**Background**

Drainage contractors inspect sewers from the manhole because nobody can enter most pipes. They need a pipe inspection set that two people can carry in a van: a camera crawler that drives itself, its cable reel, and a tablet to steer it and watch the picture. The pipes are wet, gritty and often partly flooded.

**Goals**

- Inspect round pipes of 400 to 1,500 mm bore, with the camera on the pipe's axis in bores of 400 to 600 mm.
- Work up to 100 m from the manhole, dragging the cable, at 25 m/min out and back.
- Show any point of the wall. The view turns about the pipe's axis without limit, one turn in 15 s or less, and swings at least 100° to either side of straight ahead.
- Show the distance travelled to within 1%.
- Bring a dead crawler back by its cable, by one person, with no more than 150 N of hand force.
- Stop every drive from one control at the manhole.

**Constraints**

- Volume: 200 sets a year.
- Supply: 48 V DC, at most 480 W for the whole set.
- Crawler: IP68, for 10 m of water.
- Crawler: at most 30 kg and 900 mm long without the cable plug. It must pass a round manhole opening of 600 mm.
- Reel: at most 650 mm wide, 650 mm deep and 600 mm high without the tablet.
- Whole set: at most 75 kg.
- The reel stands free on wet ground, or is strapped to a fixed point where there is one.

# The design

**What a 400 mm bore leaves**

The smallest pipe sets the crawler's section. Wheels on a 268 mm track touch a 400 mm pipe on their outer shoulders, where the wall slopes at about 50°. A track's flat sole would ride there on one edge. A pneumatic tyre gives way, so I take four 180 x 55 mm tyres and steer by skidding.

They leave 51 mm under the hull. A solid 125 mm tyre sits inboard on each hub. If the outer tyre goes flat on a level floor, the crawler settles on this and not on the rim, whose lip is only 99 mm across; in small pipes the rim still touches first.

**Two motors that fit only lengthwise**

On a flat floor, at 25 kg and a friction of 0.8, one side's wheels slip at 0.8 x 25 x 9.81 / 2 x 0.09 = 8.8 N m. The drive must exceed that. A 5 N m, 99 rpm gearmotor with a 2:1 bevel pair gives about 9.6 N m a side at 28 m/min, and 14 at its peak.

The motor is 115 mm long and the hull's room 82 mm wide, so it cannot lie across. Two 36 mm motors lie side by side lengthwise and drive the rear axles. Five idlers a side carry the drive forward: six meshes of 45 mm make the 270 mm wheelbase, and both wheels turn the same way. An inside chain would need a tensioner in the sealed case.

At the 14 N m peak a tooth takes 14 / 0.0225 = 620 N, or about 115 MPa in bending on a 10 mm face of module 1.5. The gears are hobbed and case-hardened 16MnCr5, which bears about 300 MPa even in idlers, whose teeth bend both ways.

If one wheel carries the whole crawler, the outer axle bearing sees 245 x 88 / 20.8 = 1.0 kN, of a 6003's static 3.25 kN. At its key seat the 12 mm axle end sees 245 x 44 / 132 = 82 MPa. The 14 N m peak adds 46 MPa of shear, which makes √(82² + 3 x 46²) = 114 MPa, against the 205 MPa at which 316 yields. The axles are turned from 316 stainless.

**A hull cut from solid**

Hull, lid and covers are milled from 6061. At 200 a year casting tools have little to do, and a pore in a cast wall would leak gas. The nose is scooped out, so the camera's carrier sinks into it when lowered.

**Raising the camera to the axis**

The axis lies about 132 mm above the wheels' ground line in a 400 mm pipe and 262 mm in a 600 mm one. A single-stage column with that stroke is taller than the 84 mm hull. A single arm would tip the camera as it rises. A parallelogram of 285 mm arms, swinging from 5° to 48°, keeps it level and moves it from 118 to 305 mm.

Some 4.8 kg at the end, plus 1.0 kg allowed for arms, links and lead, needs (4.8 + 1.0) x 9.81 x 0.285 = 16 N m when folded. Two gas springs take about 5 of this. A 2 N m motor and a 28:1 worm give about 20 N m. The worm's 4.8° lead angle holds the height without a brake. A tolerance ring slips at 24 N m if the head is struck.

Arms and links are laser-cut 304. The arms sit on squares of the lift shaft; their heads and both ends of the links turn on shoulder screws in acetal bushes that tolerate water.

**A head that turns without end**

The camera ball tilts in a fork, and the fork rolls on a hollow spindle with a slip ring inside. A cable loop would be simpler, but it would have to be unwound.

Both axes use a 0.45 N m, 10 rpm motor and a 2:1 reduction, so a turn takes 12 s. Roll has 0.8 N m at the axis and tilt 0.7. The fork and ball, some 2.7 kg, ask for 0.26 N m if they are 10 mm out of balance; the rest is for seal friction. Slipping pinions protect the gears.

If the crawler's whole weight rests on the ball, its 245 N act 148.5 mm ahead of the rear roll bearing. With 18 mm between the bearings, the front one sees 2.0 kN, besides its preload, of its static 3.7 kN.

The bumper, a bent 9.5 mm rod, rings the lowered ball.

**Water and gas**

Covers seal on O-rings; axles, lift shaft and spindle run in opposed lips, which are rated for 3 bar. Axles and lift shaft are hard-chromed under these lips, and the spindle carries a hard-chromed sleeve. Hull and head are filled with dry gas, and pressure sensors report a leak. The lift housing's seals and bearings go in from outside.

**Holding and laying 120 m of cable**

The cable is 9 mm thick, aramid-reinforced, with two 2.5 mm² cores. Four layers of 37 turns on a 254 mm core hold it. It weighs 12 kg, so dragging it at a friction of 0.5 takes 59 N. The wheels grip with 123 N on the same surface.

A 5 N m motor and a 3:1 belt put 14 / 0.1315 = 106 N on the first layer. The winder's screw has a 27 mm lead and turns once for three drum turns, so it lays 9 mm a turn.

Counting drum turns would not measure distance, because a turn grows by 18% from first layer to last. A knurled 40 mm wheel with an encoder measures the cable itself.

The box is laser-cut 5052: two flat 4.76 mm sides and four folded 1.52 mm trays. Belt guard and electrics hood are vacuum-formed ABS.

**Power and leads**

At the crawler's 215 W the line carries 5.6 A and loses 5.6 x 1.7 = 9.5 V. A converter in the hull makes 24 V from what is left.

The cable's cores enter through a swivelling tail socket. Wire ropes and a tow eye take the pull, so the plug does not. One lead bows from the lift housing to the carrier.

**Assembly and service**

Axles and gears go into the flanks first, then covers and seals. The motors drop in on their bulkhead, followed by boards and tail. The lift is built on the lid and plugged in before this closes. Arms, head and springs follow, then gas, bail, bumper and wheels.

A wheel comes off inflated with four bolts. The head slides out once the carrier's cap and motor plate are off and its plug, lock nut, gear and key are removed.

**Check against the brief**

- **Bores:** 400 to 600 mm on the axis is met, with 118 to 305 mm of camera height. The light at 1,500 mm, from four 8 W spots ahead and the ball's own small lamps to the side, and the lead's bow at 400 mm are to be tested.
- **Distance and speed:** 120 m of cable, less 4 m of dead turns, meets 100 m. The crawler makes 28 m/min on a flat floor and 26 in the smallest pipes, where it rolls on the tyres' 84 mm shoulders. That is only 4% over the 25 asked, less what the loaded tyres give way, so the speed there isn't shown until it is tested at working pressure; if it falls short, the gearmotors need a faster ratio. The reel winds at 27.5 m/min on its slowest layer, so the controller holds reversing to 27 m/min. The way back also counts on the set's guide rollers at the manhole. Grip in slime is to be tested.
- **View:** met, with endless roll, 12 s a turn and 120° each way. With the lift low, the bumper's rod crosses the view of the floor, so the crawler must move on to show what lies behind it.
- **Distance shown:** to be tested for slip on a wet cable.
- **Dead crawler:** on a flat floor, dragging it on locked wheels takes 123 + 59 = 182 N, or 120 N at the 200 mm crank. In a 400 mm bore the wheels wedge and press 1.6 times as hard, which makes 254 N and 167 N. Missed there if the wheels lock. At the friction of 0.8 that sizes the drive it is missed on a flat floor too, with 196 + 59 = 255 N and 168 N, and the 400 mm bore takes 196 x 1.6 + 59 = 373 N. A plug-on 3:1 gear in line with the drum must go between it and the crank, which leaves 373 x 131.5 / (3 x 200) = 82 N before losses, but only over the guide rollers and with the reel strapped back or braced. The gear's seat on the crank's square has to be worked out, and so has an arm that holds its case against 373 x 0.1315 x 2 / 3 = 33 N m.
- **Stop:** met. One button drops the relay that feeds crawler and reel. The drum then needs its hand brake.
- **Supply:** not shown yet. 48 x 9.8 = 470 W and at most 8 W more for relay coil and router leave 2 W of the 480, and only because the controller trims the wheel motors' peaks; to be tested, and the trim must be set lower if the currents come out higher.
- **IP68 at 10 m:** met on paper for the lip seals, and to be tested. The bought glands, plugs, fill valves, tail socket and rear camera have no stated depth, so their makers must confirm 10 m before release. 10 m of water presses with 1,000 x 9.81 x 10 = 98,100 Pa, or 0.98 bar. Plain lip seals are usually rated below 1 bar, so all lip seals are pressure-rated ones for 3 bar; the tilt turns in O-rings. The spindle has its hard sleeve because the roll seal would wear aluminium, though slowly, and the axles their chrome because grit would groove bare 316. The seals' added friction needs a test.
- **Crawler size:** 800 mm long of the 900 allowed, met. Folded it is about 336 x 230 mm in section, so it passes a 600 mm opening, but only hung on end from both tow eyes, by the two-leg sling in the set, which is rated for 100 kg. The bail serves for carrying and for larger openings.
- **Reel size:** about 549 wide, 580 deep and 520 mm high, within 650, 650 and 600, met.
- **Mass:** the set is budgeted at 58 kg. A piece-by-piece estimate gives 66 kg, with 25.6 kg for the crawler. Both are within the limits of 75 and 30 kg, but rollers, strut, sling and hand gear come on top; to be weighed with them.

Over bare edges, two right-angle turns at a friction of 0.3 would multiply the cable's pull by e^(0.3 x π) = 2.6, so the set includes two bought guide rollers, one for the manhole's edge and one on a pole for the pipe's mouth. At 373 N a right-angle turn loads its roller with 373 x √2 = 527 N, so both are rated for 600 N.

Two weak spots remain. The free-standing reel slides at an estimated 90 N, so its pull is held to 70 N until it is strapped back by its anchor eyes. Where there is no fixed point, a strut beside the cable must brace the reel against the edge roller; its hold against tipping has to be worked out. Rollers, strut, sling and hand gear may add 75 - 66 = 9 kg at most. The wheel motors' bridges are estimated at 128 °C at rated current, which needs a heat test; if that is over their rating, the controller board must get a heat path to the hull.

The model that follows leaves out the bought rollers and sling, and does not have the hand gear and the strut yet. These last two hold up its release: until they are made, a dead crawler can stay stuck in the pipe.

design.py (build123d, millimetres) builds the pieces and their assembly, and ends with product, the parts list, where each made piece names the folder of its shop programs. Its other words: bodies: what moves as one, the first standing still; joins: how the copies of a body hold; joints: a tree, each at 0 in the pose drawn; stops: copies that meet at the end of a range; loops: pins that close a linkage; couples: gears, screws, belts and cables; rolls: how it runs on the floor; springs: their two ends; cables: drawn only; order: each copy with the way it comes from, and how far; show: about six seconds of the product at work; along: threaded on before the wire is fixed; yearly: how many are made in a year; spec: the ratings, loads, sizes and flows of such a product; drives: what moves each axis; tools: tool points with their payload. Part 1 of 6:

FILE: design.py
"""Sewer inspection set: a four-wheel crawler with lift and pan-tilt head, its cable reel and its tablet."""

from functools import cache
from math import acos, atan2, cos, degrees, hypot, pi, radians, sin, sqrt, tan

from build123d import *


X, Y, Z = Vector(1, 0, 0), Vector(0, 1, 0), Vector(0, 0, 1)
SIDES = (1, -1)  # the crawler's left, then its right; its nose points to -y

# ---------------------------------------------------------------- standard parts
PITCH = {2: 0.4, 2.5: 0.45, 3: 0.5, 4: 0.7, 5: 0.8, 6: 1, 8: 1.25, 10: 1.5, 12: 1.5, 16: 1.5, 20: 1.5}  # from M12 they are gland threads
CORE = {2: 1.6, 2.5: 2.05, 3: 2.5, 4: 3.3, 5: 4.2, 6: 5, 8: 6.8, 10: 8.5, 12: 10.5, 16: 14.5, 20: 18.5}
CLEAR = {2: 2.4, 2.5: 2.9, 3: 3.4, 4: 4.5, 5: 5.5, 6: 6.6, 8: 9, 10: 10.5}
CAP_HEAD = {2: (3.8, 1.5), 2.5: (4.5, 2), 3: (5.5, 2.5), 4: (7, 3), 5: (8.5, 4), 6: (10, 5), 8: (13, 6)}  # ISO 4762: across, key
BUTTON_HEAD = {3: (5.7, 1.65, 2), 4: (7.6, 2.2, 2.5), 5: (9.5, 2.75, 3), 6: (10.5, 3.3, 4), 8: (14, 4.4, 5)}  # ISO 7380: across, high, key
SUNK_HEAD = 2.24  # ISO 10642: across, in diameters
HEXAGON = {4: (7, 5), 5: (8, 6.2), 6: (10, 7), 8: (13, 9), 10: (16, 11)}  # lock nuts: across flats, high
THIN_NUT = {5: 2.5, 6: 3, 10: 5}  # ISO 4035: high
BEARING = {6003: (17, 35, 10), 6902: (15, 28, 7), 6802: (15, 24, 5), 6904: (20, 37, 9), 6705: (25, 32, 4), 7901: (12, 24, 6)}
KEY_SEAT = {3: (1.8, 1.4), 4: (2.5, 1.8), 5: (3, 2.3)}  # DIN 6885: depth in the shaft, in the hub
GROOVE = {1.5: (2, 1.15), 2: (2.6, 1.55)}  # O-ring cord: groove width, depth
LEAD_IN = 0.5
PLAY = 0.04  # comes off a shaft that slides into its hole
PRESS = 0.03
FIRM = 0.01  # grip of a bearing, on its shaft (k6) and in its seat (N7)
DOWEL_GRIP = 0.02  # comes off the reamed hole of an m6 pin
END_FLOAT = 0.2  # between the two bearings of an axle
BOND = 0.06  # room for adhesive, across

# ---------------------------------------------------------------- wheels
TYRE_R, TYRE_HALF, TRACK_HALF, WHEELBASE = 90, 27.5, 134, 270
TREAD_PITCHES, TREAD_DEPTH = 22, 2.2
RIM_SEAT, RIM_LIP, RIM_HALF, RIM_SHEET, RIM_PILOT = 41, 49.5, 23, 1.5, 28
RIM_BOLTS, RIM_JOINERS = ([(r * cos(radians(a)), r * sin(radians(a))) for a in range(start, 360, 90)] for r, start in ((22, 45), (20, 0)))  # to the hub, and from half to half
TUBE_AT, TUBE_R = 62, 21
VALVE_ROOT, VALVE_BEND, VALVE_TIP = Vector(42.5, 0, 7), Vector(31, 0, 15), Vector(27, -18, 25)
INNER_R, INNER_SEAT, INNER_FROM, INNER_TO, INNER_LUGS = 62.5, 50, 84, 105, 24
WHISKER_D, WHISKER_L, WHISKERS = 0.9, 9, [(83.5, 20.5, 50), (77, 25.5, 75)]  # from the tyre mould's vents: radius, place across, lean
AXLE_D, AXLE_END_D, AXLE_SHOULDER, AXLE_END = 15, 12, 88, 116
HUB_KEY_AT, HUB_KEY, HUB_WASHER = 100, 20, 3
HUB_BOSS, HUB_WEB, HUB_WAIST, HUB_NECK, HUB_NECK_FROM = 14, 6, 17, 30, 114  # radii, but for the web's thickness, and where the rim's neck begins

# ---------------------------------------------------------------- hull, from the middle of the front axle
HULL_HALF, HULL_HIGH, DECK, NOSE, NOSE_TOP, NOSE_SLOPE = 62, 39, 45, -73, 29, 28
TAIL = 343
SCOOP_Z, SCOOP_MOUTH, SCOOP_STEP, SCOOP_R, SCOOP_BACK, SCOOP_BLEND = 11, 39, -38, 33, -6, 8
CHIN, SCOOP_EDGE, DRAINS = 8, 1.5, [(s * 29, -43) for s in SIDES]
LUG_Y, LUG_Z, LUG_R, LUG_OUT = -28, 56, 8, 44
ROOM_HALF, ROOM_FROM, ROOM_TO, ROOM_FLOOR, ROOM_CORNER = 41, 18, 323, -29, 10
SUMP_FROM, SUMP_FLOOR = 98, -34  # behind the boards the floor is thinner
RIB_FROM, RIB_TO, RIB_TOP = 221, 274, -25  # carries the motor bulkhead
CASE_R, CASE_FLOOR, CASE_SEAL = 25.5, 49.5, 29  # the gear case in each flank
COVER_T, COVER_FRONT, COVER_CORNER, BOSS_D, BOSS_END, SEAL_D, SEAL_W = 6, -66, 14, 44, 86, 28, 6
SEAL_TRACK, SEAL_LEAD = 16, 2.4  # under the bearing's seat, with a 20 degree lead-in for the lips (DIN 3760)
COVER_SCREW_R = 34.5
COVER_SCREWS = [(k * WHEELBASE / 5, s * COVER_SCREW_R) for k in range(6) for s in SIDES] + [(-COVER_SCREW_R, 0), (WHEELBASE + COVER_SCREW_R, 0)]
LID_SCREW_X, LID_SPIGOT, LID_SEAL = 54, 5, 5
LID_SCREWS = [(s * LID_SCREW_X, y) for y in (14, 45, 140, 190, 243, 288, 334) for s in SIDES] + [(0, 336)] + [(s * 14, 7.5) for s in SIDES]
STACK_Y, STACK_SIZE, STACK_PITCH, STACK_POST, BRICK_FOOT, PCB = 59, 74, 64, 22, 3, 1.6  # converter, modem, and on top the controller, whose sockets look over the motors
SUPPLY_PLUG, MOTOR_PLUGS, LINK_PLUG, LAMP_PLUG, REAR_PLUG = -8.6, (20.5, -20.5, 6), (-31, -16), (31, -16), (-33, 0)  # on the controller board
PEG_D, PEG_Y = 3, 32.4  # Molex Micro-Fit 43045 and Mega-Fit 76825, their mouths at the board's edge
STACK_HOLES = [(a * STACK_PITCH / 2, b * STACK_PITCH / 2) for a in SIDES for b in SIDES]

# ---------------------------------------------------------------- wheel drives
GEAR_M, GEAR_Z, GEAR_FROM, GEAR_W, BACKLASH = 1.5, 30, 50.5, 10, 0.1
IDLERS = [k * GEAR_M * GEAR_Z for k in range(1, 6)]
IDLER_PIN, IDLER_PIN_L, IDLER_PIN_SEAT, IDLER_BUSH, GEAR_KEY = 8, 22, 6.5, 12, 10
IDLER_HOLES, IDLER_HOLE = [(13 * cos(radians(a)), 13 * sin(radians(a))) for a in range(0, 360, 60)], 8
BEVEL_M, BEVEL_WHEEL_Z, BEVEL_PINION_Z, BEVEL_INNER, BEVEL_FRONT, BEVEL_BACK, PINION_BACK = 1.25, 36, 18, 0.68, 10, 22, 25
BEVEL_FLATS, BEVEL_CORNERS, CLIP_END_D = 12, 13.6, 11.5  # a hexagon drives the rear axle, over the bevel wheel's whole length
PINION_SHIM, PINION_SPACER = 0.5, 5  # the shim behind the pinion's two bearings sets the mesh
MOTOR_X, MOTOR_D, MOTOR_L, MOTOR_FACE, MOTOR_PILOT, MOTOR_SHAFT = 18.5, 36, 115, 223, 22, 8
MOTOR_SHAFT_L, MOTOR_FLANGE, MOTOR_EAR, MOTOR_LEAN = 26, 3, 22.5, 30  # the two ears of a motor's flange lean outward, clear of the lift's worm
BULKHEAD_T, BULKHEAD_TOP, BULKHEAD_SCREW_X, SADDLE_HALF, SADDLE_Z = WHEELBASE - PINION_BACK - MOTOR_FACE, 27, 36.5, 25, 17
SOLE_HALF, SOLE_T, SOLE_TO, SOLE_Y, SOLE_SCREW_X, SOLE_DOWEL_X = 23, 8, 272, 265, 8, 18  # the bulkhead's sole reaches back under the mesh

# ---------------------------------------------------------------- lift
ARM_L, ARM_UP, ARM_DOWN, ARM_W, ARM_T, ARM_X, ARM_SQUARE = 285, 48, 5, 22, 7.94, 60, 10
SHAFT_Y, SHAFT_Z = 218, 158
LINK_BACK, LINK_RISE, LINK_W, LINK_T, LINK_STRUT, LINK_SETTING = 40, 24, 20, 6.35, 95, 10
PIVOT_D, BUSH_D, BAR_D, BAR_COLLAR = 8, 10, 12, 14
LONG_BAR, SHORT_BAR = 2 * (ARM_X - 1.5), 73
STRUT_X, STRUT_D, STRUT_ROD, STRUT_TUBE, STRUT_PIN, STRUT_EYE = 52, 14, 5, 154, 6, 12
HOUSE_HALF, HOUSE_FROM, HOUSE_TO, HOUSE_TOP, HOUSE_WALL = 28, 112, 280, 192, 6
HOUSE_FOOT, HOUSE_FOOT_HALF, HOUSE_BOSS, HOUSE_BOSS_END, HOUSE_BLEND, HOUSE_RELIEF = 3.5, 38, 30, 58, 4, 58
NOTCH_HALF, NOTCH_TO, NOTCH_FLOOR, HOUSE_GLAND, GREASE_PORT = 20, 146, 166, (9, 133), (237, 182)
HOUSE_SCREWS = [(s * 33.5, y) for y in (122, 158, 192, 268) for s in SIDES]
WELL_FROM, WELL_TO, WELL_NARROW, WHEEL_ROOM = 120, 264, 13, 31.5  # in the lid and the lift housing
WORM_M, WORM_D, WORM_TEETH, WORM_WHEEL_W, WORM_WHEEL_D, WORM_WHEEL_BORE = 2, 24, 28, 14, 61, 19  # centre distance 40
SLIP_D, SLIP_W = 17, 15  # the tolerance ring between lift shaft and worm wheel
LIFT_SEAL_W, LIFT_SHOULDER, ROLL_SEAL_W = 7, 21.5, 6
WORM_Z = SHAFT_Z - (WORM_D + WORM_M * WORM_TEETH) / 2
WORM_HELIX = degrees(atan2(WORM_M, WORM_D))
LIFT_MOTOR_Y, LIFT_MOTOR_D, LIFT_MOTOR_L, LIFT_MOTOR_PILOT, LIFT_MOTOR_EAR = 188, 28, 66, 20, 18
WORM_FROM, WORM_TO, WORM_SCREW, WORM_SHOULDERS, WORM_SHIM = 15, 45, 12, (9, 51), 0.2  # from the lift motor's face; the shim takes out the end float
CRADLE_FROM, CRADLE_TO, CRADLE_HALF, CRADLE_LOW, CRADLE_BORE = 4, 60, 21.7, 5, 29
CRADLE_SCREWS, CRADLE_DOWELS = [(s * 18, y) for y in (19, 45) for s in SIDES], [(s * 18, 32) for s in SIDES]
REAR_CAMERA_Z, REAR_LEAD_Y = 163, 257

# ---------------------------------------------------------------- carrier, from the head's axis above the front axle
HEAD_Z, CARRIER_FRONT, CARRIER_STEP, CARRIER_BACK, CARRIER_R, CARRIER_NECK, CARRIER_BLEND = 305, -22, 4, 20, 47, 37, 5
LAMP_X, LAMP_Z, LAMP_END, LAMP_CROWN, LAMP_FACE, LAMP_FACE_T, LAMP_D = 31, 77.5, 22, 17, -37, 8, 24
LAMP_GLASS, LAMP_SUNK = 27, 4.5  # the water presses each glass onto a shoulder
LAMP_EAR = (55, 79)
LAMP_SCREWS = [(s * x, z) for x, z in ((18, 102.2), LAMP_EAR, (32, 58.6)) for s in SIDES] + [(0, 64.6)]
SIDE_LAMP_X, SIDE_LAMP_Z, SIDE_LAMP_D, SIDE_LAMP_L, WING_T = 73, 30, 36, 36, 8
TONGUE_HALF, TONGUE_FROM, TONGUE_STEP, TONGUE_TOP = 20, 56, 76, 100
VALVE_Y, DUCT_Z = 6, 42
HEAD_M, HEAD_WHEEL_Z, HEAD_IDLER_Z, HEAD_PINION_Z, HEAD_GEAR_W = 1, 36, 22, 18, 4
ROLL_PINION = HEAD_M * (HEAD_WHEEL_Z + HEAD_PINION_Z) / 2
ROLL_SEAT, ROLL_SPACER, ROLL_PRELOAD, ROLL_RELIEF, ROLL_HUB = -14, 9, 0.1, 33, 24  # spacers set the roll bearings 18 apart: the crawler's weight on the head gives 2.0 of their 3.7 kN
ROLL_TRACK, ROLL_SLEEVE, ROLL_SEAL_D, ROLL_SHOULDER, ROLL_LEAD = 25, 21, 35, 22.5, 2.2  # the seal's track, a hard sleeve of bore 21, has a 30 degree lead-in for the lips (DIN 3760), down to the bearing's shoulder
ROLL_BEARINGS = [ROLL_SEAT, ROLL_SEAT + BEARING[6904][2] + ROLL_SPACER]
ROLL_GEAR = ROLL_BEARINGS[1] + BEARING[6904][2]
ROLL_TEETH, ROLL_KEY_AT, ROLL_KEY, SPINDLE_END, SPINDLE_BORE = ROLL_GEAR + 5, ROLL_GEAR + 3.5, 6, ROLL_GEAR + 13.5, 13.5
CLUTCH_D, CLUTCH_FLANGE, CLUTCH_THREAD, CLUTCH_L, CLUTCH_SQUEEZE = 6, 1, 4, 8, 0.15  # each head pinion slips on its hub at 0.6 N m
DISC_SPRING = (6.2, 12.5, 0.7, 1)  # DIN 2093 A 12.5: inside, outside, thick, free height
RING_ROOM, RING_SUNK, RING_SLEEVE, RING_SLEEVE_L, HEAD_PLUG = 27, 4, 7, 45, 44  # the slip ring sits in the spindle and comes off with the head
CAP_FACE, CAP_BLEND = 28, 10  # the cap stands on a boss, which makes room for the rear roll bearing
CAP_ROOM, CAP_RISE, CAP_WALL, CAP_FLANGE, CAP_L, CAP_END, CAP_LEAD = 21.5, 24, 3, 4, 50, 6, (11, 20)
CAP_GLAND = 37  # it stays 7 over the deck when the arms lie on the bail blocks
CAP_SCREWS = [(s * 30, z) for s in SIDES for z in (-8, 32)]
PLATE_T, PLATE_SCREWS, RING_SCREWS = 2.28, [(s * 17, 22) for s in SIDES], [(s * 10, 0) for s in SIDES]
SMALL_MOTOR_D, SMALL_MOTOR_L, SMALL_MOTOR_PILOT, SMALL_MOTOR_SCREW, SMALL_SHAFT, SMALL_FLAT = 16, 38, 7, 5.5, 3, 0.5

# ---------------------------------------------------------------- head, from the middle of the camera ball
BALL_Y, BALL_R, BALL_HALF, BALL_FACE, BEZEL_T = -140, 56, 36, -18, 10
BALL_ROOM_HALF, BALL_ROOM_R, BALL_LEDGE, BALL_FLOOR, BALL_SEAL = 26, 43, -6, 42, 2.3
BEZEL_SCREWS = [(a * x, b * z) for x, z in ((32, 13), (32, 36.5), (9, 48)) for a in SIDES for b in SIDES]
BEZEL_SEAT, WINDOW_OPEN, WINDOW_D, WINDOW_T, WINDOW_AT, WINDOW_FLOAT = 5, 43, 50, 4, 2.6, 0.1
WINDOW_SCREWS, WINDOW_EAR = [(a * 9, b * 28.5) for a in SIDES for b in SIDES], 3.2
LASER_L, LASER_GLASS, LASER_SEAT, LED_SEAT = 10, 1.5, 7, 2.5
LEDS, LED_D, LASERS, LASER_D = [(a * 17, b * 35) for a in SIDES for b in SIDES], 9, [(0, s * 32) for s in SIDES], 6
LED_BOARD_SCREWS, LED_BOARD_HOLE = [(a * 20, b * 21.5) for a in SIDES for b in SIDES], 36
CAMERA_SCREWS, CAMERA_PLATE_SCREWS, CAMERA_PLATE_T = [(a * 14.5, b * 16.5) for a in SIDES for b in SIDES], [(a * 10, b * 32) for a in SIDES for b in SIDES], 1.9
BARREL_R, BARREL_FLAT, BARREL_HOLLOW, BARREL_BORE, BARREL_FLOOR, BARREL_END = 47, 37, 58, 66, 61, 111
SPINDLE_SCREWS, SPINDLE_FLANGE, SPINDLE_SPIGOT = [(a * 14, b * 37.5) for a in SIDES for b in SIDES], 5, 8
HEAD_BOARD_D, HEAD_POST, HEAD_NOTCH = 60, 6, (25, -16.5)  # the slip ring's leads come round through the notch
RING_PLUG, HALL_PLUG, TILT_PLUG, CAMERA_PLUG, LED_PLUG, LASER_PLUGS = (0, -9), (17, 18), (0, 11), (3, 18.5), 21.7, [(-9, s * 25.6) for s in SIDES]  # on the head board and the LED board
HEAD_POSTS = [(24 * cos(radians(a)), 24 * sin(radians(a))) for a in (0, 120, 240)]
CHEEK_R, CHEEK_T, CHEEK_FLOOR, CHEEK_ROOM, CHEEK_SEAL, CHEEK_CORNER = 30, 13, 8, 20, 22, 5
CHEEK_CROWN, CHEEK_COVER_T, CHEEK_COVER_SEAT = 75, 8, 2
CHEEK_SHORT, CHEEK_LONG, CHEEK_DOWELS = [(5, 26), (5, -26), (-26, 0)], [(y, s * 26) for y in (58, 102) for s in SIDES], [(97, s * 12) for s in SIDES]
TILT_IDLERS = [HEAD_M * (HEAD_WHEEL_Z + HEAD_IDLER_Z) / 2 + k * HEAD_M * HEAD_IDLER_Z for k in (0, 1)]
TILT_MOTOR = TILT_IDLERS[1] + HEAD_M * (HEAD_IDLER_Z + HEAD_PINION_Z) / 2
TILT_SEAT, TILT_RELIEF, TILT_MOTOR_SEAT = CHEEK_FLOOR - BEARING[6705][2], 29.5, 5  # from the cheek's inner face; the shoulder touches the outer ring alone
TRUNNION_L, TRUNNION_SPIGOT, TRUNNION_PILOT, TRUNNION_BORE, TRUNNION_COLLAR = 9.5, 6, 8, 6, 27
TRUNNION_D, TRUNNION_LEAD = 20, 1.5  # the seal's ground track lies under the bearing's seat, and meets the O-ring with a 20 degree lead-in
TRUNNION_SEAL, TRUNNION_GROOVE = 22.5, (1, 2.8)  # a closed groove in the cheek
TRUNNION_SCREWS = [(6.4 * cos(radians(a)), 6.4 * sin(radians(a))) for a in (0, 120, 240)]
TILT_SWING, TILT_STOP_R, TILT_STOP = 120, 14, 2.5  # a pin in the tilt gear runs in a slot of the cover

# ---------------------------------------------------------------- bumper, bail and tail
ROD_D, BUMPER_HALF, BUMPER_Z, BUMPER_FROM, BUMPER_TIP, BUMPER_SCREWS = 9.525, 77, 71, -128, -313, (-139, -156)
BRACKET_T, BRACKET_FROM, BRACKET_TO, BRACKET_TOP, BRACKET_SCREWS = 4.76, 40, 60, 120, (94, 112)
BRACKET_FOOT = [(BRACKET_FROM, -92), (BUMPER_HALF - 8, -132), (BUMPER_HALF - 8, -165), (BUMPER_HALF + 8, -165), (BUMPER_HALF + 8, -122), (BRACKET_TO, -92)]
BAIL_Y, BAIL_Z, BAIL_X, BAIL_BACK, BAIL_BEND = 90, 148, 75, 400, 30
STRAP_T, STRAP_L, STRAP_W, STRAP_FORK = 4.76, 165, 17, 20
BLOCK_FROM, BLOCK_TO, BLOCK_LEDGE, BLOCK_HALF, BLOCK_HIGH, BLOCK_SCREW = 48, 72.5, 78, 19, 20, 12
TAIL_NECK, TAIL_BASE, TAIL_WINDOW = 70, 8, 20  # the neck sets the pivot so far behind the bail that the plug can stand upright
TAIL_R, TAIL_GAP, TAIL_HALF, TAIL_DUCT, TAIL_SHAFT, TAIL_SWIVEL = 15, 15, 37, 27.5, 16, 32
TAIL_HOLE, TAIL_TIP, TAIL_RING, TAIL_PORT, TAIL_HEAD = 8, 7.6, 11.4, 22, 1.2  # the two hollow pivots, from the crawler's middle
TAIL_SCREWS, TOW_X, HULL_VALVE = [(a * 9, b * 20.5) for a in SIDES for b in SIDES], 50, (-29, 29)

# ---------------------------------------------------------------- reel: x across, y back from its front, z up from the floor
REEL_AT, REEL_TURN = (-378, -90), 42
REEL_HALF, REEL_SIDE, REEL_LOW, REEL_TOP, REEL_SILL, REEL_BROW = 235, 4.76, 45, 520, 312, 125
REEL_DEEP = 540
PANEL_T, FLANGE, FLANGE_HOLE, BROW_LIP, SILL_LIP = 1.52, 24, 13, 45, 20
ENCODER_HOLE = 100
ANCHOR_AT, ANCHOR_R, ANCHOR_EYE, ANCHOR_BLEND = (REEL_DEEP + 16, 390), 22, 20, 10  # a strap through these eyes takes the tether's pull at its own height
DRUM_Y, DRUM_Z, DRUM_HALF, DRUM_R, DRUM_CORE, DRUM_WALL, COIL_R, TETHER_D = 335, 295, 166.5, 175, 254, 3.175, 158, 9
TIE_R = DRUM_CORE / 2 - DRUM_WALL - 4.1
TIE_RODS = [(TIE_R * cos(radians(a)), TIE_R * sin(radians(a))) for a in (0, 90, 180, 270)]  # they centre the core
STUB_SCREWS = [(24 * cos(radians(a)), 24 * sin(radians(a))) for a in (45, 135, 225, 315)]
STUB_FLANGE, STUB_NECK, STUB_D, DRUM_BEARING, DRUM_LEAD, GROMMET_HOLE = 7, 30, 25, 207, 50, 14
DRUM_WINDOWS, DRUM_WINDOW = [(78 * cos(radians(a)), 78 * sin(radians(a))) for a in (45, 135, 225, 315)], 76  # inside the core
CORE_HOLE, TETHER_DIVE = 25, 30  # the tether passes the core's wall at this slant
DRUM_CLAMP_AT, DRUM_CLAMP_L, DRUM_CLAMP_W, DRUM_CLAMP_HALF, DRUM_CLAMP_BORE = 92, 37, 30, 13, 8  # DIN 3015-1, group 1, on a spoke of the left flange
DRUM_CLAMP_SCREWS = [(s * 10, 0) for s in SIDES]
CRANK_L, CRANK_SQUARE, CRANK_HUB, CRANK_Z, CRANK_CLIPS = 200, 17, 20, 300, (-50, 50)  # the crank fits the idle stub and is stowed on the back
BRAKE_AT, BRAKE_STUD, BRAKE_PAD, BRAKE_SOLE = (DRUM_Y + 113, DRUM_Z + 113), 70, 16, 6  # a screw presses a pad on the drum's right flange, away from the crank
DRUM_BEARING_BOLTS = [(a * 32, b * 32) for a in SIDES for b in SIDES]
RING_ARM = 70  # the slip ring's torque arm
GUIDE_Y, GUIDE_Z, GUIDE_D = 72, 458, 16
STAY_Y, STAY_Z, STAY_D = 160, 435, 12.7
SCREW_Y, SCREW_Z, SCREW_D, SCREW_BEARING, SCREW_BEARING_BOLT = 105, 282, 20, 217, 27
WINDER_AT, WINDER_TRAVEL = -68, (2 * DRUM_HALF - TETHER_D) / 2  # it lays the tether from flange to flange
CARRIAGE_HALF, CARRIAGE_HEAD, CARRIAGE_FROM, CARRIAGE_TO, CARRIAGE_LOW, CARRIAGE_TOP, CARRIAGE_ARM = 32, 38, 44, 135, 325, 439, 18
ROLLER_NUT_Z = 426
CARRIAGE_WALL, CARRIAGE_WALL_FROM, ROLLER_X, ROLLER_Y, ROLLER_D = 5, 72, 17, 57, 21
SLIDER_FLUTE_Z, SLIDER_FLUTE_W, SLIDER_FLUTE_DEEP = -11.5, 7, 1  # along each flank
SLIDER_SCREWS, NUT_SCREWS = [(a * 30, GUIDE_Y + b * 18) for a in SIDES for b in SIDES], [(a * 16, SCREW_Y + a * 15) for a in SIDES]
COUNTER_Y, COUNTER_Z, COUNTER_D, PINCH_D = 104, 371, 40, 16
PINCH_Z = COUNTER_Z + (COUNTER_D + PINCH_D) / 2 + TETHER_D
PINCH_PIVOT_Y, PINCH_PIN, PINCH_ARM_T, PINCH_TRAVEL = 80, 40, 12, 2  # the roller's arm gives so far either way
PINCH_SPRING, PINCH_SPRING_D, PINCH_SPRING_L, PINCH_SEAT = (-19, 125), 8, 22, 3  # 20 N here are 37 N on the tether
PINCH_WIRE, PINCH_COILS, PINCH_FREE = 1, 9, 29
ENCODER_SCREWS, ENCODER_L = [(a * 21, b * 21) for a in SIDES for b in SIDES], 38
REEL_MOTOR_Y, REEL_MOTOR_Z, REEL_MOTOR_SCREWS = 190, 116, [(a * 26, b * 26) for a in SIDES for b in SIDES]
PULLEY_BORE, PULLEY_W, SMALL_PULLEY, LARGE_PULLEY, BELT_T, BELT_W, BELT_A, BELT_B = 15, 13, 30.7, 94.3, 2.4, 9, 246, 259  # 5MGT, 20 and 60 teeth
BELT_SET, DRUM_KEY = (-2, 5), 22  # the motor slides so far from and toward the drum
GUARD_ROUND = [(REEL_MOTOR_Y, REEL_MOTOR_Z, 50), (DRUM_Y, DRUM_Z, 64), (SCREW_Y, SCREW_Z, 68)]
GUARD_DEEP, GUARD_T, GUARD_BRIM, GUARD_DRAFT, GUARD_EDGE = 37, 2.4, 17, 3, 8
GUARD_SCREWS = [(SCREW_Y - 56, SCREW_Z + 55), (SCREW_Y + 60, SCREW_Z + 81), (DRUM_Y + 52, DRUM_Z + 53), (REEL_MOTOR_Y - 46, REEL_MOTOR_Z - 39)]
FOOT_X, FOOT_Y, FOOT_D = 165, 50, 52
CASTOR_Y, CASTOR_R, CASTOR_SLEEVE, CASTOR_W = 493, 55, 12, 24
HANDLE_SCREWS, HANDLE_TUBE, HANDLE_Z, HANDLE_OUT = [(s * 85, y) for s in SIDES for y in (70, 400)], 85, 30, 350
HANDLE_BUTTON, HANDLE_SEAM = ((-22, 22), (HANDLE_Z - 12, HANDLE_Z + 6), 5), 1
FLOOR_BARS, FLOOR_BAR_W, FLOOR_BAR_T, FLOOR_BAR_HALF = (60, 390), 38.1, 12.7, 228.5
FLOOR_BAR_SCREWS = [(a * 222, b * 10) for a in SIDES for b in SIDES]  # the floor's edges hang on the ends of the front bar, which the feet push up
FLOOR_DRAINS = [(x, y) for x in (-140, 0, 140) for y in (110, 225, 340, 470)]
HOOD_Z, HOOD_HALF, HOOD_HIGH, HOOD_DEEP, HOOD_T, HOOD_BRIM, HOOD_GAP = 113, 135, 47, 70, 2, 17, 2  # it seals the electrics onto the back panel
HOOD_SCREWS = [(x, s * (HOOD_HIGH + 11.5)) for x in (-110, 0, 110) for s in SIDES] + [(s * (HOOD_HALF + 11.5), 0) for s in SIDES]
HOOD_GLANDS = [(x, -18) for x in (-22, 4, 30, 56)]  # slip ring, encoder, motor with clutch, stop button
REEL_STACK, RELAY_AT, SWITCH_AT, INLET_AT, AERIAL_AT = (-85, 0), (55, 18), (108, 20), (108, -20), (5, 28)  # from the hood's middle
RELAY_SCREWS = [(s * 22, 0) for s in SIDES]
STOP_AT = (120, 420)  # on the back panel
PARK_Y, PARK_Z, CLIPS, SPRING_FROM, SPRING_TO, SPRING_D = 102, 497, (-112, 104), -190, 118, 17
CLAMP_AT, CLAMP_SLOPE, CLAMP_L, CLAMP_D, CLAMP_SCREWS = (-130, 24, 402), 28, 70, 30, (26, 39, 52)
SHELL_L, SHELL_D, SHELL_SCREWS, SHELL_SCREW_X = 66, 40, (28, 54), 13
CLAMP_SCREW_X, CLAMP_ROPE, GRIP_GAP = 9, 61, 1  # the gap stays between two half shells, for their screws to draw on
LINK_AT, LINK_GATE, TETHER_LOOP = (88, 34, 425), 11, 46  # the gate passes the 8 mm ring of a DIN 580 M8 eye
FERRULE_L = 10
TABLET_W, TABLET_H, TABLET_T, TABLET_LEAN, TABLET_AT = 300, 187, 8, 12, (-10, 150)
TABLET_LENS = 3.5

# ---------------------------------------------------------------- places that follow from the sizes
DECK_Z = TYRE_R + DECK
ARM_WAY = Vector(0, -cos(radians(ARM_UP)), sin(radians(ARM_UP)))
ARM_FOOT = Vector(0, SHAFT_Y, SHAFT_Z)
LINK_FOOT = ARM_FOOT + (0, LINK_BACK, LINK_RISE)
ARM_HEAD, LINK_HEAD = ARM_FOOT + ARM_WAY * ARM_L, LINK_FOOT + ARM_WAY * ARM_L
STRUT_FOOT, STRUT_HEAD = Vector(0, LUG_Y, TYRE_R + LUG_Z), LINK_FOOT + ARM_WAY * LINK_STRUT
STRUT_L, STRUT_WAY = (STRUT_HEAD - STRUT_FOOT).length, (STRUT_HEAD - STRUT_FOOT).normalized()
HEAD_AXIS, BALL_AT = Vector(0, 0, HEAD_Z), Vector(0, BALL_Y, HEAD_Z)
TAIL_PIVOT = Vector(0, TAIL + TAIL_NECK + TAIL_R, TYRE_R)
CRADLE_HIGH = DECK_Z - WORM_Z
CLAMP_WAY = Vector(-cos(radians(CLAMP_SLOPE)), 0, sin(radians(CLAMP_SLOPE)))
CLAMP_END = Vector(CLAMP_AT) + CLAMP_WAY * CLAMP_L
COVER_OUT, REEL_OUT, DRUM_OUT = HULL_HALF + COVER_T, REEL_HALF + REEL_SIDE, DRUM_HALF + REEL_SIDE
CHEEK_OUT = BARREL_FLAT + CHEEK_T

# The four blue panels, each a tray: length, lips at its two ends, run of its side flanges, and their screws.
PANELS = {
    "front": dict(length=REEL_SILL - REEL_LOW, lips=(SILL_LIP, 0), flange=(4, 263), screws=(30, 235)),
    "floor": dict(length=REEL_DEEP - 5, lips=(0, 0), flange=(26, 455), screws=(60, 290, 425)),
    "back": dict(length=REEL_TOP - BROW_LIP - REEL_LOW - 0.5, lips=(0, 0), flange=(30, 425), screws=(80, 390)),
    "top": dict(length=REEL_DEEP - REEL_BROW, lips=(BROW_LIP, BROW_LIP), flange=(4, 411), screws=(45, 370)),
}
FLOOR_FROM = 2.5
PANEL_PLANE = {
    "front": Plane((0, 0, REEL_SILL), X, Y),
    "floor": Plane((0, FLOOR_FROM, REEL_LOW), X, Z),
    "back": Plane((0, REEL_DEEP, REEL_LOW), X, -Y),
    "top": Plane((0, REEL_DEEP, REEL_TOP), X, -Z),
}
PANEL_SCREWS = [PANEL_PLANE[name].from_local_coords((0, y, FLANGE_HOLE)) for name, panel in PANELS.items() for y in panel["screws"]]
CLINCH_HOLE = {3: 4.2, 4: 5.4, 10: 14}


# ================================================================ features that many pieces share
def at(point, z=Z, x=None):
    """A place: its origin, its z and, where it matters, its x."""
    return Plane(origin=Vector(point), z_dir=z, x_dir=x).location


def polar(r, angle):
    return r * cos(angle), r * sin(angle)


def half_section(points):
    """The half section (r, z) of a round piece; a third number chamfers that corner."""
    corners = []
    for before, here, after in zip([points[-1], *points], points, [*points[1:], points[0]]):
        spot = Vector(here[:2])
        corners += [spot + (Vector(to[:2]) - spot).normalized() * here[2] for to in (before, after)] if len(here) > 2 else [spot]
    with BuildSketch(Plane.XZ) as section:
        Polygon(*corners, align=None)
    return section.sketch


def turn(*points, mode=Mode.ADD):
    """Revolves a half section about z."""
    return revolve(half_section(points), Axis.Z, mode=mode)


def rod(start, way, d, length, mode=Mode.ADD):
    with Locations(at(start, way)):
        Cylinder(d / 2, length, align=(Align.CENTER, Align.CENTER, Align.MIN), mode=mode)


def block(xs, ys, zs, mode=Mode.ADD):
    with Locations((min(xs), min(ys), min(zs))):
        Box(*(max(v) - min(v) for v in (xs, ys, zs)), align=Align.MIN, mode=mode)


def bore(spots, way, *steps, lead=0):
    """Round holes in a face that looks along way; each step is (diameter, depth), and lead chamfers the mouth."""
    points, top = [(0, 0)], 0
    for d, depth in steps:
        points += [(d / 2, -top), (d / 2, -depth)]
        top = depth
    if lead:
        points[1:2] = [(steps[0][0] / 2 + lead, 0), (steps[0][0] / 2, -lead)]
    drill = turn(*points, (0, -top), mode=Mode.PRIVATE)
    with Locations(*[at(spot, way) for spot in spots]):
        add(drill, mode=Mode.SUBTRACT)


def tap(spots, way, m, depth):
    """Blind tapped holes, drilled two pitches deeper than the thread."""
    bore(spots, way, (m, depth), (CORE[m], depth + 2 * PITCH[m]))


def countersink(spots, way, m, depth):
    bore(spots, way, (CLEAR[m], depth), lead=(SUNK_HEAD * m - CLEAR[m]) / 2)


def on_x(x, spots):
    return [(x, y, z) for y, z in spots]


def on_y(y, spots):
    return [(x, y, z) for x, z in spots]


def on_z(z, spots):
    return [(x, y, z) for x, y in spots]


def prism(outline, axis, start, end, mode=Mode.ADD):
    """Extrudes an outline between two places on an axis; it is drawn in (y, z) for X, in (x, z) for Y and in (x, y) for Z."""
    plane = Plane.YZ if axis == X else Plane.XZ if axis == Y else Plane.XY
    return extrude(Location(axis * start) * (plane * outline), end - start, dir=axis, mode=mode)


def rounded(xs, ys, r, grow=0):
    """A rectangle with round corners."""
    with BuildSketch() as outline:
        with Locations((sum(xs) / 2, sum(ys) / 2)):
            RectangleRounded(xs[1] - xs[0] + 2 * grow, ys[1] - ys[0] + 2 * grow, r + grow)
    return outline.sketch


def wrapped(circles, grow=0):
    """The outline of a band drawn taut round circles (x, y, r), which are listed anticlockwise."""
    leave = [atan2(b[1] - a[1], b[0] - a[0]) - acos((a[2] - b[2]) / hypot(b[0] - a[0], b[1] - a[1])) for a, b in zip(circles, [*circles[1:], circles[0]])]
    rim = lambda c, angle: Vector(c[:2]) + Vector(polar(c[2] + grow, angle))
    with BuildSketch() as outline:
        with BuildLine():
            for k, circle in enumerate(circles):
                ThreePointArc(rim(circle, leave[k - 1]), rim(circle, leave[k - 1] + (leave[k] - leave[k - 1]) % (2 * pi) / 2), rim(circle, leave[k]))
                Line(rim(circle, leave[k]), rim(circles[(k + 1) % len(circles)], leave[k]))
        make_face()
    return outline.sketch


def seal_groove(outline, cord, axis, face, into):
    """An O-ring's groove along outline(0), in the face at that place on the axis; into is the way into the metal, 1 or -1."""
    width, depth = GROOVE[cord]
    with BuildSketch() as groove:
        add(outline(width / 2))
        add(outline(-width / 2), mode=Mode.SUBTRACT)
    prism(groove.sketch, axis, face, face + into * depth, Mode.SUBTRACT)


def disc(x, y, r):
    with BuildSketch() as outline:
        with Locations((x, y)):
            Circle(r)
    return outline.sketch


def key_seat(d, width, z, length):
    """The seat for a parallel key, on the +x side of a shaft along z."""
    ends = (length - width) / 2
    prism(wrapped([(0, z - ends, width / 2), (0, z + ends, width / 2)]), X, d / 2 - KEY_SEAT[width][0], d, Mode.SUBTRACT)


def keyway(d, width, start, end):
    block((0, d / 2 + KEY_SEAT[width][1]), (-width / 2, width / 2), (start, end), Mode.SUBTRACT)


def half_tooth(m, teeth, r):
    """Half the angle that a 20 degree involute tooth takes up at radius r."""
    involute = lambda a: tan(a) - a
    base = m * teeth / 2 * cos(radians(20))
    return (pi * m / 2 - BACKLASH) / (m * teeth) + involute(radians(20)) - involute(acos(base / max(r, base)))


def gear_outline(m, teeth, tip=None):
    """Spur teeth, with one on +x."""
    root, tip = m * (teeth / 2 - 1.25), tip or m * (teeth / 2 + 1)
    start = max(m * teeth / 2 * cos(radians(20)), root + 0.25 * m)
    radii = [start + (tip - start) * k / 3 for k in range(4)]
    foot = half_tooth(m, teeth, start) + 0.15 * m / root
    with BuildSketch() as outline:
        with BuildLine():
            for k in range(teeth):
                mid, following = 2 * pi * k / teeth, 2 * pi * (k + 1) / teeth
                flanks = [[polar(root, mid + s * foot), *(polar(r, mid + s * half_tooth(m, teeth, r)) for r in radii)] for s in (-1, 1)]
                Spline(*flanks[0])
                Line(flanks[0][-1], flanks[1][-1])
                Spline(*flanks[1][::-1])
                Line(flanks[1][0], polar(root, following - foot))
        make_face()
    return outline.sketch


def hexagon(z, height, flats, mode=Mode.ADD):
    with BuildSketch() as outline:
        RegularPolygon(flats / 2, 6, major_radius=False)
    prism(outline.sketch, Z, z, z + height, mode)


# ================================================================ standard parts
@cache
def make_cap_screw(m, length):
    across, key = CAP_HEAD[m]
    with BuildPart() as screw:
        turn((0, -length), (m / 2, -length, 0.12 * m), (m / 2, 0), (across / 2, 0), (across / 2, m, 0.1 * m), (0, m))
        hexagon(0.45 * m, m, key, Mode.SUBTRACT)
    return screw.part


@cache
def make_button_screw(m, length):
    across, high, key = BUTTON_HEAD[m]
    with BuildPart() as screw:
        turn((0, -length), (m / 2, -length, 0.12 * m), (m / 2, 0), (across / 2, 0), (across / 2, 0.15 * high), (0.44 * across, 0.45 * high), (0.32 * across, 0.82 * high), (0.23 * across, high), (0, high))
        hexagon(0.4 * high, high, key * 0.98, Mode.SUBTRACT)
    return screw.part


@cache
def make_sunk_screw(m, length):
    with BuildPart() as screw:
        turn((0, -length), (m / 2, -length, 0.1 * m), (m / 2, -(SUNK_HEAD - 1) * m / 2), (SUNK_HEAD * m / 2, 0), (0, 0))
        hexagon(-0.44 * m, m, BUTTON_HEAD[m][2], Mode.SUBTRACT)
    return screw.part


@cache
def make_set_screw(m, length):
    with BuildPart() as screw:
        turn((0, -length), (m / 2, -length, 0.12 * m), (m / 2, 0), (0, 0))
        hexagon(-0.39 * length, length, m / 2, Mode.SUBTRACT)
    return screw.part


@cache
def make_hex_bolt(m, length):
    with BuildPart() as bolt:
        hexagon(0, 2 * m / 3, HEXAGON[m][0])
        turn((0, -length), (m / 2, -length, 0.1 * m), (m / 2, 0), (0, 0))
    return bolt.part


SHOULDER = {6: (5, 9.5, 10, 4.5, 3), 8: (6, 11, 13, 5.5, 4), 10: (8, 13, 16, 7, 5)}  # ISO 7379: thread, its length, head across, high, key


@cache
def make_shoulder_screw(d, length):
    """The shoulder stands on z = 0, the thread points down."""
    m, thread, across, high, key = SHOULDER[d]
    r = (d - PLAY) / 2
    with BuildPart() as screw:
        turn((0, -thread), (m / 2, -thread, 0.1 * m), (m / 2, 0), (r, 0), (r, length), (across / 2, length), (across / 2, length + high, 0.8), (0, length + high))
        hexagon(length + high / 2, high, key, Mode.SUBTRACT)
    return screw.part


@cache
def make_nut(m, thin=False):
    """With a nylon insert, or a thin nut."""
    flats, high = HEXAGON[m][0], THIN_NUT[m] if thin else HEXAGON[m][1]
    with BuildPart() as nut:
        hexagon(0, high if thin else 0.75 * high, flats)
        rod((0, 0, 0), Z, 0.9 * flats, high)
        rod((0, 0, 0), Z, m, high, Mode.SUBTRACT)
    return nut.part


@cache
def make_ring(inside, outside, high):
    """A washer, a plain bush or a spacer."""
    with BuildPart() as ring:
        turn((inside / 2, 0), (outside / 2, 0), (outside / 2, high), (inside / 2, high))
    return ring.part


@cache
def make_flanged_bush(inside, outside, length, flange):
    """The flange, 1 thick, lies under z = 0."""
    with BuildPart() as bush:
        turn((inside / 2, -1), (flange / 2, -1), (flange / 2, 0), (outside / 2, 0), (outside / 2, length, 0.3), (inside / 2, length))
    return bush.part


@cache
def make_clinch_nut(m):
    across, high = {3: (6.3, 1.5), 4: (7.9, 2), 10: (17.4, 7.5)}[m]
    with BuildPart() as nut:
        turn((m / 2, -0.9), (CLINCH_HOLE[m] / 2, -0.9), (CLINCH_HOLE[m] / 2, 0), (across / 2, 0), (across / 2, high), (m / 2, high))
    return nut.part


@cache
def make_post(length):
    """A hexagon spacer, M3 male below and female above."""
    with BuildPart() as post:
        hexagon(0, length, 5.5)
        rod((0, 0, 0), -Z, 3, 8 if length > 10 else 5)
        rod((0, 0, length), -Z, 3, min(length - 1, 9), Mode.SUBTRACT)
    return post.part


@cache
def make_dowel(d, length):
    with BuildPart() as pin:
        turn((0, 0), (d / 2, 0, 0.1 * d), (d / 2, length, 0.1 * d), (0, length))
    return pin.part


@cache
def make_key(width, length):
    """DIN 6885 A, lying on x = 0 along z."""
    ends, r = (length - width) / 2, width / 2 - 0.01
    with BuildPart() as key:
        prism(wrapped([(0, -ends, r), (0, ends, r)]), X, 0, width)
    return key.part


def key_place(d, width, z):
    return Location((d / 2 - KEY_SEAT[width][0], 0, z))


@cache
def make_e_clip():
    """DIN 6799, for a groove of 9; open toward -x."""
    with BuildPart() as clip:
        turn((4.5, 0), (9.25, 0), (9.25, 1.1), (4.5, 1.1))
        block((-10, 0), (-3.8, 3.8), (0, 1.1), Mode.SUBTRACT)
    return clip.part


def race_split(number):
    return BEARING[number][0] + 0.32 * (BEARING[number][1] - BEARING[number][0])


def firm_seat(number):
    return BEARING[number][1] - FIRM, BEARING[number][2]


def sliding_seat(number):
    """H7, for a bearing that comes in on its shaft."""
    return BEARING[number][1] + FIRM, BEARING[number][2]


def journal(number):
    """The radius of a shaft in that bearing; a small bearing bears less grip."""
    return (BEARING[number][0] + min(FIRM, BEARING[number][0] / 1000)) / 2


def make_inner_ring(number):
    return make_ring(BEARING[number][0], race_split(number), BEARING[number][2])


@cache
def make_outer_ring(number):
    inside, (_, outside, width) = race_split(number) + 0.6, BEARING[number]
    with BuildPart() as ring:
        turn((inside / 2, 0), (outside / 2, 0, 0.3), (outside / 2, width, 0.3), (inside / 2, width))
    return ring.part


@cache
def make_angular_ring(number, outer):
    (inside, outside, width), split = BEARING[number], race_split(number) / 2 + 0.03 * outer
    edge = (outside if outer else inside) / 2
    with BuildPart() as ring:
        turn((edge, 0, 0.3), (edge, width, 0.3), (split, width), (split, width / 2 + 1), (split + 2, width / 2 - 1), (split + 2, 0))
    return ring.part


@cache
def make_lip_seal(shaft, outside, width):
    """It holds pressure from +z."""
    r, out = shaft / 2, (outside + PRESS) / 2
    with BuildPart() as seal:
        turn((r + 0.8, 0), (out, 0, 0.3), (out, width), (out - 1.2, width), (out - 1.2, 1.2), (r + 1.8, 1.2), (r + 1.8, width - 1), (r + 0.6, width - 1), (r - 0.1, width - 2))
    return seal.part


@cache
def make_twin_seal(shaft, outside, width):
    """Two lips, back to back: one holds the water out, the other the gas in."""
    r, out, web = shaft / 2, (outside + PRESS) / 2, width / 2 - 0.6
    half = [(r + 0.8, web), (r - 0.1, 1.3), (r + 0.6, 0.5), (r + 1.8, 0.5), (r + 1.8, web), (out - 1.2, web), (out - 1.2, 0), (out - 0.3, 0), (out, 0.3)]
    with BuildPart() as seal:
        turn(*half, *[(x, width - z) for x, z in half[::-1]])
    return seal.part


@cache
def make_o_ring(inside, cord):
    with BuildPart() as ring:
        Torus((inside + cord) / 2, cord / 2)
    return ring.part


@cache
def make_cord_seal(outline, cord):
    """An O-ring as it lies in a groove along outline(0)."""
    path = outline(0).wire()
    with BuildPart() as ring:
        with BuildSketch(Plane(path @ 0, z_dir=path % 0)):
            Circle(cord / 2)
        sweep(path=path)
    return ring.part


def cord_depth(cord):
    """How far under the face the middle of a cord lies."""
    return GROOVE[cord][1] - cord / 2


@cache
def make_gland():
    with BuildPart() as gland:
        turn((0, -8), (6, -8), (6, 5.5), (8.35, 5.5), (8.35, 16), (7.9, 18), (6, 22), (0, 22))
        hexagon(0, 3.5, 15)
        rod((0, 0, -8), Z, 6.6, 30, Mode.SUBTRACT)
    return gland.part


@cache
def make_small_gland():
    """M6, for leads of 2 to 3.2."""
    with BuildPart() as gland:
        turn((1.55, -3), (3, -3), (3, 4), (3.9, 4), (3.9, 9, 1), (1.55, 9))
        hexagon(0, 2.5, 8)
        rod((0, 0, 0), Z, 3.1, 9, Mode.SUBTRACT)
    return gland.part


@cache
def make_fill_valve():
    """M8, with its bonded washer and cap."""
    with BuildPart() as valve:
        turn((0, -6), (4, -6), (4, 5.5, 0.6), (0, 5.5))
        hexagon(0, 2.5, 11)
    return valve.part


@cache
def make_gearmotor(d, length, pilot, shaft, screws, m, ear=0):
    """The case: its face is z = 0 and the body lies below, the encoder last. With ears of that radius the screws pass through them."""
    with BuildPart() as case:
        turn((0, -length), (d / 2 - 1, -length, 0.8), (d / 2 - 1, -0.88 * length), (d / 2 - 0.4, -0.88 * length), (d / 2 - 0.4, -0.38 * length), (d / 2, -0.38 * length), (d / 2, 0), (pilot / 2 - 0.02, 0), (pilot / 2 - 0.02, 2, 0.3), (0, 2))
        if ear:
            for screw in screws:
                prism(wrapped([(0, 0, d / 2 - 0.5), (*screw, ear)]), Z, -MOTOR_FLANGE, 0)
            bore(on_z(0, screws), Z, (CLEAR[m], MOTOR_FLANGE))
        else:
            bore(on_z(0, screws), Z, (m, 2 * m))
        bore([(0, 0, 2)], Z, (pilot - 3, 0.5), (shaft + 0.1, 2 + shaft))
    return case.part


@cache
def make_motor_shaft(d, length, flat=0):
    """The gearmotor's output, with a flat toward +x."""
    with BuildPart() as shaft:
        turn((0, 0.2 - d), (d / 2, 0.2 - d), (d / 2, length, 0.3), (0, length))
        if flat:
            block((d / 2 - flat, d), (-d, d), (4, length), Mode.SUBTRACT)
    return shaft.part


# ================================================================ hull
def room_outline(grow=0):
    return rounded((-ROOM_HALF, ROOM_HALF), (ROOM_FROM, ROOM_TO), ROOM_CORNER, grow)


def lid_seal_line(grow):
    return room_outline(LID_SEAL + grow)


def case_seal_line(grow):
    return wrapped([(0, 0, CASE_SEAL), (WHEELBASE, 0, CASE_SEAL)], grow)


def well_outline(grow=0):
    inside = HOUSE_HALF - HOUSE_WALL
    return rounded((-inside, inside), (WELL_FROM, WELL_TO), 5, grow)


def well_seal_line(grow):
    return well_outline(3.5 + grow)

BAIL_SCREWS = [(s * LID_SCREW_X, BAIL_Y + k * BLOCK_SCREW) for s in SIDES for k in SIDES]
BULKHEAD_SCREWS = [(s * BULKHEAD_SCREW_X, MOTOR_FACE + BULKHEAD_T / 2) for s in SIDES]
SOLE_SCREWS, SOLE_DOWELS = ([(s * x, SOLE_Y) for s in SIDES] for x in (SOLE_SCREW_X, SOLE_DOWEL_X))
BRACKET_X = (BRACKET_FROM + BRACKET_TO) / 2


@cache
def make_hull():
    with BuildSketch() as flank:
        Polygon((NOSE, CHIN - HULL_HIGH), (NOSE + CHIN, -HULL_HIGH), (TAIL, -HULL_HIGH), (TAIL, HULL_HIGH), (0, HULL_HIGH), (0, DECK), (NOSE + NOSE_SLOPE, DECK), (NOSE, NOSE_TOP), align=None)
    with BuildPart() as scoop:  # takes the carrier when the lift is folded
        prism(wrapped([(0, SCOOP_Z, SCOOP_R), (0, 4 * DECK, SCOOP_R)]), Y, NOSE, SCOOP_BACK)
        fillet(scoop.edges().group_by(Axis.Y)[-1], SCOOP_BLEND)
        prism(wrapped([(0, SCOOP_Z, SCOOP_MOUTH), (0, 4 * DECK, SCOOP_MOUTH)]), Y, NOSE, SCOOP_STEP)
        loft([Location((0, NOSE + deep, 0)) * (Plane.XZ * wrapped([(0, SCOOP_Z, SCOOP_MOUTH), (0, 4 * DECK, SCOOP_MOUTH)], SCOOP_EDGE - deep)) for deep in (0, SCOOP_EDGE)], ruled=True)
    with BuildPart() as hull:
        prism(flank.sketch, X, -HULL_HALF, HULL_HALF)
        prism(rounded((-HULL_HALF, HULL_HALF), (NOSE, TAIL), 3), Z, -DECK, DECK, Mode.INTERSECT)
        for s in SIDES:  # lugs for the gas springs
            prism(wrapped([(LUG_Y, NOSE_TOP, LUG_R), (LUG_Y, LUG_Z, LUG_R)]), X, s * SCOOP_R, s * LUG_OUT)
            bore([(s * LUG_OUT, LUG_Y, LUG_Z)], X * s, (5, LUG_OUT - SCOOP_R))
        add(scoop.part, mode=Mode.SUBTRACT)
        bore(on_z(-HULL_HIGH, DRAINS), -Z, (4, HULL_HIGH))
        # the room for motors and boards
        prism(room_outline(), Z, RIB_TOP, HULL_HIGH, Mode.SUBTRACT)
        for ends in ((ROOM_FROM, RIB_FROM), (RIB_TO, ROOM_TO)):
            prism(rounded((-ROOM_HALF, ROOM_HALF), ends, ROOM_CORNER), Z, ROOM_FLOOR, RIB_TOP, Mode.SUBTRACT)
        for ends in ((SUMP_FROM, RIB_FROM), (RIB_TO, ROOM_TO)):
            prism(rounded((-ROOM_HALF, ROOM_HALF), ends, ROOM_CORNER), Z, SUMP_FLOOR, ROOM_FLOOR, Mode.SUBTRACT)
        seal_groove(lid_seal_line, 2, Z, HULL_HIGH, -1)
        tap(on_z(HULL_HIGH, LID_SCREWS + BAIL_SCREWS), Z, 4, 7.5)
        tap(on_z(RIB_TOP, BULKHEAD_SCREWS + SOLE_SCREWS), Z, 4, 9.5)
        bore(on_z(RIB_TOP, SOLE_DOWELS), Z, (4 - DOWEL_GRIP, 8))
        tap([(x, STACK_Y + y, ROOM_FLOOR) for x, y in STACK_HOLES], Z, 3, 6)
        # gear cases
        for s in SIDES:
            prism(case_seal_line(CASE_R - CASE_SEAL), X, s * CASE_FLOOR, s * HULL_HALF, Mode.SUBTRACT)
            seal_groove(case_seal_line, 2, X, s * HULL_HALF, -s)
            bore([(s * CASE_FLOOR, y, 0) for y in (0, WHEELBASE)], X * s, sliding_seat(6902), (23, CASE_FLOOR - ROOM_HALF), lead=LEAD_IN)
            bore([(s * CASE_FLOOR, y, 0) for y in IDLERS], X * s, (IDLER_PIN - DOWEL_GRIP, IDLER_PIN_SEAT), (5, CASE_FLOOR - ROOM_HALF), lead=LEAD_IN)
            tap(on_x(s * HULL_HALF, COVER_SCREWS), X * s, 3, 7)
        # nose and tail
        tap([(s * BRACKET_X, NOSE, z - TYRE_R) for s in SIDES for z in BRACKET_SCREWS], -Y, 5, 10.5)
        tap(on_y(TAIL, TAIL_SCREWS), Y, 4, 9.5)
        tap([(s * TOW_X, TAIL, 0) for s in SIDES], Y, 8, 15)
        bore([(TAIL_DUCT, TAIL, 0)], Y, (TAIL_HOLE, TAIL - ROOM_TO + 1))
        bore(on_y(TAIL, [HULL_VALVE]), Y, (8, 9), (CORE[8], TAIL - ROOM_TO))
    return hull.part


@cache
def make_lid():
    with BuildPart() as lid:
        prism(rounded((-HULL_HALF, HULL_HALF), (0.3, TAIL), 3), Z, HULL_HIGH, DECK)
        chamfer(lid.edges().group_by(Axis.Z)[-1], 2)
        prism(room_outline(-0.2), Z, HULL_HIGH - LID_SPIGOT, HULL_HIGH)
        chamfer(lid.edges().group_by(Axis.Z)[0], LEAD_IN)
        prism(rounded((3 - ROOM_HALF, ROOM_HALF - 3), (ROOM_FROM + 3, WELL_FROM - 3), 7), Z, HULL_HIGH - LID_SPIGOT, HULL_HIGH + 1, Mode.SUBTRACT)  # room for the controller's plugs
        prism(well_outline(), Z, 0, DECK, Mode.SUBTRACT)
        seal_groove(well_seal_line, 2, Z, DECK, -1)
        countersink(on_z(DECK, LID_SCREWS), Z, 4, DECK - HULL_HIGH)
        bore(on_z(DECK, BAIL_SCREWS), Z, (CLEAR[4], DECK - HULL_HIGH))
        tap(on_z(DECK, HOUSE_SCREWS), Z, 4, 7.7)
    return lid.part


@cache
def make_side_cover():
    """Midway between the axles, its inner face on z = 0; it fits either flank."""
    half, seat = WHEELBASE / 2, sliding_seat(6003)
    axles = [(s * half, 0) for s in SIDES]
    with BuildPart() as cover:
        prism(rounded((COVER_FRONT - half, half - COVER_FRONT), (-HULL_HIGH, HULL_HIGH), COVER_CORNER), Z, 0, COVER_T)
        chamfer(cover.edges().group_by(Axis.Z)[-1], 1)
        for axle in axles:
            rod((*axle, 0), Z, BOSS_D, BOSS_END - HULL_HALF)
        chamfer(cover.edges().group_by(Axis.Z)[-1], 1)
        bore(on_z(0, axles), -Z, seat, (SEAL_D, BOSS_END - HULL_HALF), lead=LEAD_IN)
        bore(on_z(BOSS_END - HULL_HALF, axles), Z, (SEAL_D, 1), lead=LEAD_IN)
        bore([(y - half, 0, 0) for y in IDLERS], -Z, (IDLER_PIN + 0.1, 4), lead=LEAD_IN)
        bore([(y - half, z, 0) for y, z in COVER_SCREWS], -Z, (CLEAR[3], COVER_T))
    return cover.part


# ================================================================ wheel drives
INNER_BEARING, OUTER_BEARING = CASE_FLOOR - BEARING[6902][2], HULL_HALF - END_FLOAT
PINION_SHANK = 2 * BEARING[6902][2] + PINION_SPACER
MOTOR_EARS = [(s * MOTOR_EAR, 0) for s in SIDES]
BEVEL_SEAT = MOTOR_X + BEVEL_BACK
CLIP_AT = MOTOR_X + BEVEL_FRONT - 1.15
CLIP_GROOVE = (CLIP_AT - 0.15, MOTOR_X + BEVEL_FRONT)


def axle(*inner_end):
    """Along z, measured from the crawler's middle."""
    seat, track, end, collar, step = journal(6003), SEAL_TRACK / 2, (AXLE_END_D - PLAY / 2) / 2, GEAR_FROM + GEAR_W, HULL_HALF + BEARING[6003][2]
    turn(*inner_end, (journal(6902), collar), (10, collar), (10, OUTER_BEARING), (seat, OUTER_BEARING), (seat, step, 0.3), (track, step),
         (track, AXLE_SHOULDER - SEAL_LEAD), (track - SEAL_LEAD * tan(radians(20)), AXLE_SHOULDER), (end, AXLE_SHOULDER), (end, AXLE_END, LEAD_IN), (0, AXLE_END))
    tap([(0, 0, AXLE_END)], Z, 6, 13)
    key_seat(AXLE_D, 5, GEAR_FROM + GEAR_W / 2 - 0.5, GEAR_KEY)
    key_seat(AXLE_END_D, 4, HUB_KEY_AT, HUB_KEY)


@cache
def make_front_axle():
    with BuildPart() as front:
        axle((0, INNER_BEARING - 0.5), (journal(6902), INNER_BEARING - 0.5, LEAD_IN))
    return front.part


@cache
def make_rear_axle():
    r, corner, (start, end) = CLIP_END_D / 2, BEVEL_CORNERS / 2, CLIP_GROOVE
    with BuildSketch() as flats:
        Circle(AXLE_D)
        RegularPolygon((BEVEL_FLATS - PLAY / 2) / 2, 6, major_radius=False, mode=Mode.SUBTRACT)
    with BuildPart() as rear:
        axle((0, CLIP_AT - 2), (r, CLIP_AT - 2, LEAD_IN), (r, start), (4.5, start), (4.5, end), (corner, end, LEAD_IN), (corner, BEVEL_SEAT), (journal(6902), BEVEL_SEAT, 0.3))
        prism(flats.sketch, Z, end, BEVEL_SEAT, Mode.SUBTRACT)
    return rear.part


@cache
def make_axle_gear():
    with BuildPart() as gear:
        extrude(gear_outline(GEAR_M, GEAR_Z), GEAR_W, dir=Z)
        rod((0, 0, 0), -Z, 19, GEAR_FROM - CASE_FLOOR)  # bears on the inner bearing's ring
        bore([(0, 0, GEAR_W)], Z, (AXLE_D + PLAY, GEAR_W + 1), lead=LEAD_IN)
        keyway(AXLE_D, 5, -1, GEAR_W)
    return gear.part


@cache
def make_idler_gear():
    with BuildPart() as gear:
        extrude(gear_outline(GEAR_M, GEAR_Z), GEAR_W, dir=Z)
        bore([(0, 0, GEAR_W)], Z, (IDLER_BUSH, GEAR_W), lead=LEAD_IN)
        bore(on_z(GEAR_W, IDLER_HOLES), Z, (IDLER_HOLE, GEAR_W))
    return gear.part
